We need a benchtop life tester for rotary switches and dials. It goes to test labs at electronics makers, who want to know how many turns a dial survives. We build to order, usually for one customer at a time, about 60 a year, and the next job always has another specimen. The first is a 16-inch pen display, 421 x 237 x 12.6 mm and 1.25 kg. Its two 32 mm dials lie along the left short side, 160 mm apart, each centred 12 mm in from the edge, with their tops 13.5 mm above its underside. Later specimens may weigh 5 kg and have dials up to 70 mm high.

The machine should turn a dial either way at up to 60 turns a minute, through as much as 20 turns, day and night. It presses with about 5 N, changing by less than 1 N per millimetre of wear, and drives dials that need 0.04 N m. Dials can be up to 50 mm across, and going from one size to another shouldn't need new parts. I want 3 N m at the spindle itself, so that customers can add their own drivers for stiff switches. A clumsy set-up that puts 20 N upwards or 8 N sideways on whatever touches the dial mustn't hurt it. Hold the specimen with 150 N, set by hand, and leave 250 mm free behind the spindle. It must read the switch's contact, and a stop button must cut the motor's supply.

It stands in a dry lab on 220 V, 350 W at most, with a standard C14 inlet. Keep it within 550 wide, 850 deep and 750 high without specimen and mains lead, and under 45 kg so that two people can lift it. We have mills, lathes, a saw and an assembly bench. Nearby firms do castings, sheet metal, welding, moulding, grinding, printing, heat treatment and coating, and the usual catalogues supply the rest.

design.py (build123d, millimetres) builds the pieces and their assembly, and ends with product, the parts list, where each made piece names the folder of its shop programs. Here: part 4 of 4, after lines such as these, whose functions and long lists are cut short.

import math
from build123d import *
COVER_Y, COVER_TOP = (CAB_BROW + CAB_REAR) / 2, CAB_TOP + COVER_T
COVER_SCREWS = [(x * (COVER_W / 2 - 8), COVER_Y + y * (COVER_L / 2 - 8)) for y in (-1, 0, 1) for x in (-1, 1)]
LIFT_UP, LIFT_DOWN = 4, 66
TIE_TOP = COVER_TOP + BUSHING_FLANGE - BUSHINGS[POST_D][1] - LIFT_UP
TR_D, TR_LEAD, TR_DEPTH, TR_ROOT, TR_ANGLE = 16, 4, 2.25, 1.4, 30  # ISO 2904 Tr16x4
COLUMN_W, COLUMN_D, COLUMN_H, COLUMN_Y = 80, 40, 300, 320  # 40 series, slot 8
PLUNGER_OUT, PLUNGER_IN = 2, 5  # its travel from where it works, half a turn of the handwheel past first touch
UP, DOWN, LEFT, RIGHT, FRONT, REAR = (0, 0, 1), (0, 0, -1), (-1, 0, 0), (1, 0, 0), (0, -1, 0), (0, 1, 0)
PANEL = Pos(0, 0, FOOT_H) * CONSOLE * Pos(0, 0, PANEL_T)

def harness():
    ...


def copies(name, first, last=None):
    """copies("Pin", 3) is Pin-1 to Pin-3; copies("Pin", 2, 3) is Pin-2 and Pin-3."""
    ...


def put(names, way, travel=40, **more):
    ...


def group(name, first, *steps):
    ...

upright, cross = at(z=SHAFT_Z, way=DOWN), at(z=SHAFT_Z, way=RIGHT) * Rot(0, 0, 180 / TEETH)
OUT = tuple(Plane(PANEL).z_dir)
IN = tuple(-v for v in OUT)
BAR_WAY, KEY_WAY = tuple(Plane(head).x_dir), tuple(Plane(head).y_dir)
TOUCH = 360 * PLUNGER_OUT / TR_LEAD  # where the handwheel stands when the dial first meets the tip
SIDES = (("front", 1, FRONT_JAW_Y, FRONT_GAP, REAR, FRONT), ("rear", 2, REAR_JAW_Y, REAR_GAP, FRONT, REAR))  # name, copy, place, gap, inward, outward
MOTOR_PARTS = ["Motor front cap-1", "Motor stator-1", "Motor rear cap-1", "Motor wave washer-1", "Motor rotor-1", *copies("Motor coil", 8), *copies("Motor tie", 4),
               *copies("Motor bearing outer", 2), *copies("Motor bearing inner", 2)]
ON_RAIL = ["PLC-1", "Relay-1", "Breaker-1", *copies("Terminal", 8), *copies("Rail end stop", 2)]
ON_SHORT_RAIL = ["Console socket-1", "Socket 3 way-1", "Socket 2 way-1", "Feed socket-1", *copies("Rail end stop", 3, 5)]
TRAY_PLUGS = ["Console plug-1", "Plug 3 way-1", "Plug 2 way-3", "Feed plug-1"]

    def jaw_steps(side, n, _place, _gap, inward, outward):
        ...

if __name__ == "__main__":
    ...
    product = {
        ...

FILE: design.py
        # 220 V, 1.6 A: fused inlet, two-pole rocker and the tray's feed plug in sheathed cable; breaker; from there the 24 V supply, and through two poles of the contactor the 48 V supply.
        # 48 V, 4.4 A: through the third pole to the stepper driver (7.2 A peak), which feeds the motor (4.2 A a phase) by 4 x 0.75 mm2 through the column and the M12 connector in the duct.
        # 24 V, 2.2 A, by the terminal strip: PLC, touchscreen, home sensor (by the M8 connector in the duct) and the contactor's coil.
        # PLC outputs, with their commons at 0 V: Y0 step and Y1 direction by shielded cable to the driver's PUL- and DIR-; PUL+, DIR+ and ENA+ get +24 V through 2 kilohms each in the plug; Y2 contactor.
        # PLC inputs, fed from inside and switched to their common at 0 V: X0 home sensor, X1 stop, X2 test sockets, X3 mirror contact. RS-422 to the screen.
        # The stop button's first contact drops the contactor, which parts the driver from its supply; the mirror contact then pulls ENA- low, which switches the motor's current off at once.
        # The second contact makes the PLC end the pulses and keep Y2 off until a new start, which it refuses unless X3 shows the contactor open. It also stops if the home flag fails to pass.
        # Every cable from the cabinet to the tray ends in a keyed plug within 100 of the hatch. Console plug: stop signal, coil, +24 V, 0 V, and four ways of RS-422.
        # Earth: inlet to its own stud in the floor; from the other stud through the feed plug to both supplies, and to the control plate, the hatch and the column. The studs' seats are free of paint.
        "cables": harness(),
        "order": [
            {"put": ["Tub-1"]},
            put([*copies("Clinch nut M4", 7, 10), *copies("Standoff", 2), *copies("Tray stud", 2), *copies("Earth stud", 2)], DOWN, 20),
            put(copies("Clinch nut M3", 3), LEFT, 20),
            group("front", "Console front-1", put(copies("Clinch nut M5", 7, 10), IN, 10)), put("@front", FRONT, 160),
            group("rear", "Rear wall-1", put(copies("Clinch nut M4", 6), FRONT, 10)), put("@rear", REAR),
            *[{"put": [name], "path": [[0, 0, -10], [-x / 5, (COVER_Y - y) / 5, 0], [0, 0, 40]]} for name, (x, y) in zip(copies("Clinch nut M5", 6), COVER_SCREWS)],  # squeezed into the welded rim
            put(copies("Foot", 4), DOWN), {"put": copies("Foot nut", 2), "path": [[0, 0, 20], [0, 130, 0], [0, 0, 230]]}, put(copies("Foot nut", 3, 4), UP, 250),
            group("tray", "Tray-1", put(copies("Clinch nut M4", 11, 16), DOWN), put(["Supply 48 V-1", "Supply 24 V-1", "Stepper driver-1", "DIN rail-1", "Short rail-1", *copies("Cable tie", 9, 11)], UP),
                  put(copies("Toothed washer", 6, 9), DOWN), put(copies("Supply screw M4", 4) + copies("Supply screw M3", 2), DOWN), put(copies("Driver screw", 2) + copies("Rail screw", 4), UP, 120),
                  *[put(name, UP, 100) for name in ON_RAIL + ON_SHORT_RAIL], put(["Plug 6 way-1", "Plug 2 way-1", "PLC plug-1", *copies("Terminal bridge", 2)], UP)),
            put(["Mains inlet-1", "Red socket-1", "Black socket-1"], RIGHT), put(copies("Inlet screw", 2), RIGHT), put(copies("Inlet nut", 2) + copies("Socket nut", 2), LEFT),
            put(["Inlet boot-1", *copies("Tie mount", 2)], LEFT), put(copies("Cable tie", 8), UP, 15),
            put(copies("Cable duct", 2), UP, 250), put(copies("Duct screw", 4), UP, 250),
            *[put(name, UP, 250) for name in (*copies("Earth lug", 5), *copies("Toothed washer", 2), *copies("Earth nut", 2))],
            group("controls", "Control plate-1", put("Weld stud-1", IN), *[put(name, IN) for name in ("Stud washer-1", "Earth lug-6", "Toothed washer-3", "Earth nut-3")],
                  put(["Touchscreen-1", "Screen glass-1"], OUT, 50), put(copies("Screen clamp", 2), Plane(PANEL).y_dir), put(copies("Screen clamp", 3, 4), -Plane(PANEL).y_dir),
                  put(copies("Screen screw", 4), IN), put(["Stop button body-1", "Stop button-1"], OUT), put("Stop ring nut-1", IN), put("Stop contact block-1", IN),
                  put(["Power switch-1", "Power rocker-1"], OUT), put(["Screen plug-1", "Plug 2 way-2", "Rocker plug-1"], IN)),
            put("@controls", OUT, 100), put(copies("Panel screw", 4), OUT), put(copies("Duct lid", 2), UP, 250),  # the wires are laid before the lids go on
            group("lift screw", "Lift screw-1", put("Gear key-1", RIGHT), put("Mitre gear-1", DOWN, 50), put("Gear set screw-1", RIGHT)),
            group("gear shaft", "Gear shaft-1", put(["Tail bearing outer-1", "Tail bearing inner-1"], LEFT, 60), put("Shaft collar-2", LEFT, 60)),
            group("bearing block", "Bearing block-1", put(["Shaft bearing outer-1", "Shaft bearing inner-1"], LEFT), put("Bearing retainer-1", LEFT), put(copies("Retainer screw", 2), LEFT),
                  put("@gear shaft", RIGHT, 60), put("Shaft collar-1", LEFT), put("Gear key-2", Plane(cross).x_dir), put("Mitre gear-2", LEFT),
                  put("Gear washer-1", LEFT), put("Gear screw-1", LEFT), put("Gear set screw-2", Plane(cross).x_dir)),
            group("carriage", "Tie bar-1", put(["Lift nut-1", *copies("Guide post", 2)], UP), put(copies("Flange screw", 4), UP), put(copies("Post screw", 2), DOWN)),
            group("column", "Column-1", put(copies("Slot nut", 2), DOWN, 50), put(copies("Front strip", 2) + copies("Slot strip", 4), UP, COLUMN_H + 10),
                  put(copies("Slot nut", 3, 4), UP, 50), put(copies("Corner bracket", 4), FRONT), put(copies("Corner washer", 4), FRONT), put(copies("Corner screw", 4), FRONT)),
            group("lift", "Lift bracket-1", put(["Screw bearing outer-1", "Screw bearing inner-1"], DOWN), put(copies("Dowel", 2), UP),
                  put(["Thrust bearing race-1", "Thrust bearing washer-1"], UP), put("@lift screw", UP), put("End washer-1", DOWN), put("End screw-1", DOWN),
                  {"put": ["@bearing block"], "path": [[0, 0, 10], [5, 0, 0], [0, 0, 160]]}, put(copies("Block screw", 2), DOWN), put("@carriage", UP, lead=TR_LEAD, at=[0, 0, TIE_TOP]), put("Ram-1", UP),
                  put(copies("Spacer", 4), UP, 200), put(copies("Bracket screw", 4), DOWN), put("Hanger plate-1", UP, 140), put(copies("Hanger screw", 4), UP),
                  put("Top cover-1", UP, 130), *[put([f"Post bushing-{n}", f"Post wiper-{n}"], UP, 190) for n in (1, 2)], put(["Ram bushing-1", "Ram wiper-1"], UP, 190),
                  put(copies("Bushing screw", 12), UP), put("@column", UP), put("Backing plate-1", DOWN), put("Cable gland-1", DOWN), put(copies("Column screw", 2), DOWN, 50),
                  put(copies("Corner washer", 5, 6), UP), put(copies("Base screw", 2), UP), put("Earth lug-8", DOWN), put("Toothed washer-5", DOWN), put("Earth screw-1", DOWN)),
            put("@lift", UP, 250),  # both cables are drawn through column and gland, and given their plugs, on the bench
            put(copies("Cover washer", 6), UP), put(copies("Cover screw", 6), UP),
            group("wheel", "Wall boss-1", put(["Wall bearing outer-1", "Wall bearing inner-1"], LEFT), put("Cross shaft-1", RIGHT, 170), put("Shaft clip-1", -Plane(cross).x_dir),
                  put("Drag washer-1", RIGHT), put("Drag spring-1", RIGHT), put("Wheel key-1", Plane(cross).x_dir)),
            put("@wheel", RIGHT, 160), put(copies("Boss screw", 3), RIGHT), *[put(name, RIGHT) for name in ("Handwheel-1", "End washer-2", "End screw-2")],
            put("Table plate-1", UP), put(copies("Table screw", 3), UP), put("Deck-1", UP), put(copies("Deck screw", 4), UP),
            put("Deck support-1", DOWN), put(copies("Support screw", 4), DOWN),
            *jaw_steps(*SIDES[1]),
            group("finger", "Rod-1", put("Plunger spring-1", DOWN, 50), put("Plunger-1", DOWN), put("Cross pin-1", BAR_WAY), put("Tip-1", DOWN), put("Rod nut-1", UP), put("Radius bar-1", UP)),
            group("arm", "Arm-1", put(MOTOR_PARTS, UP, 60), put(copies("Motor screw", 4), UP, 100), {"put": ["Hub key-1"], "path": [[5 * v for v in KEY_WAY], [0, 0, -40]]},
                  put("Hub-1", DOWN), put("Hub set screw-1", KEY_WAY), put("Flag screw-1", [-v for v in BAR_WAY]), put("@finger", DOWN),
                  *[put(name, DOWN) for name in ("Slot washer-1", "Spring washer-1", "Lock screw-1")],
                  put("Home sensor-1", REAR), put(copies("Sensor screw", 2), DOWN), put("Cable duct-3", UP), put(copies("Duct screw", 5, 6), UP)),
            put("@arm", UP), put(copies("Arm screw", 2), UP), put(copies("Corner washer", 7, 8), DOWN), put(copies("Corner screw", 5, 6), DOWN),
            *[step for name in ("Phase", "Home") for step in (group(name, f"{name} socket-1", put(f"{name} plug-1", FRONT)), put(f"@{name}", UP))], put("Duct lid-3", UP),
            {"put": ["@tray"], "path": [[0, 12, 0], [0, 0, 33], [0, 300, 0]]}, {"put": copies("Tray screw", 2), "path": [[0, 0, 60], [0, 80, 0]]},
            {"put": [*TRAY_PLUGS, "Plug 4 way-1"], "path": [[0, 0, 15], [0, 130, 0]]},
            group("hatch", "Rear hatch-1", put("Earth stud-3", REAR), *[put(name, FRONT) for name in ("Earth lug-7", "Toothed washer-4", "Earth nut-4")]),
            put("@hatch", REAR), put(copies("Hatch screw", 6), REAR),
            put("Specimen-1", FRONT, 60), *jaw_steps(*SIDES[0]),  # it is laid against the rear jaw, and the front jaw is set against it
        ],
        "show": [
            {"move": {"handwheel": TOUCH, "plunger": -PLUNGER_OUT}, "seconds": 0.3},
            {"move": {"handwheel": 3240}, "seconds": 1},
            {"move": {"front knob": -1080, "rear knob": -1080, "radius lock": 180}, "seconds": 0.5},
            {"move": {"radius": 15}, "seconds": 0.4},
            {"move": {"radius": 0}, "seconds": 0.4},
            {"move": {"front knob": 0, "rear knob": 0, "radius lock": 0}, "seconds": 0.5},
            {"move": {"handwheel": TOUCH}, "seconds": 1},
            {"move": {"handwheel": 0, "plunger": 0}, "seconds": 0.3},
            {"move": {"spindle": 360}, "seconds": 1.6},
            {"move": {"spindle": 0}, "seconds": 1.6},
        ],
        "spec": {
            "grams": 37400,
            "volts": 220,
            "watts": 350,
            "work": [
                {"drive": "handwheel", "by": "hand", "out": "lift", "travel": LIFT_UP + LIFT_DOWN, "newtons": 50},
                {"drive": "front knob", "by": "finger", "out": "front jaw", "travel": 25, "newtons": 150},
            ],
            "loads": [{"on": "Tip-1", "newtons": 20, "way": UP}, {"on": "Tip-1", "newtons": 8, "way": KEY_WAY}, {"joint": "spindle", "newton_metres": 3}],
        },
    }
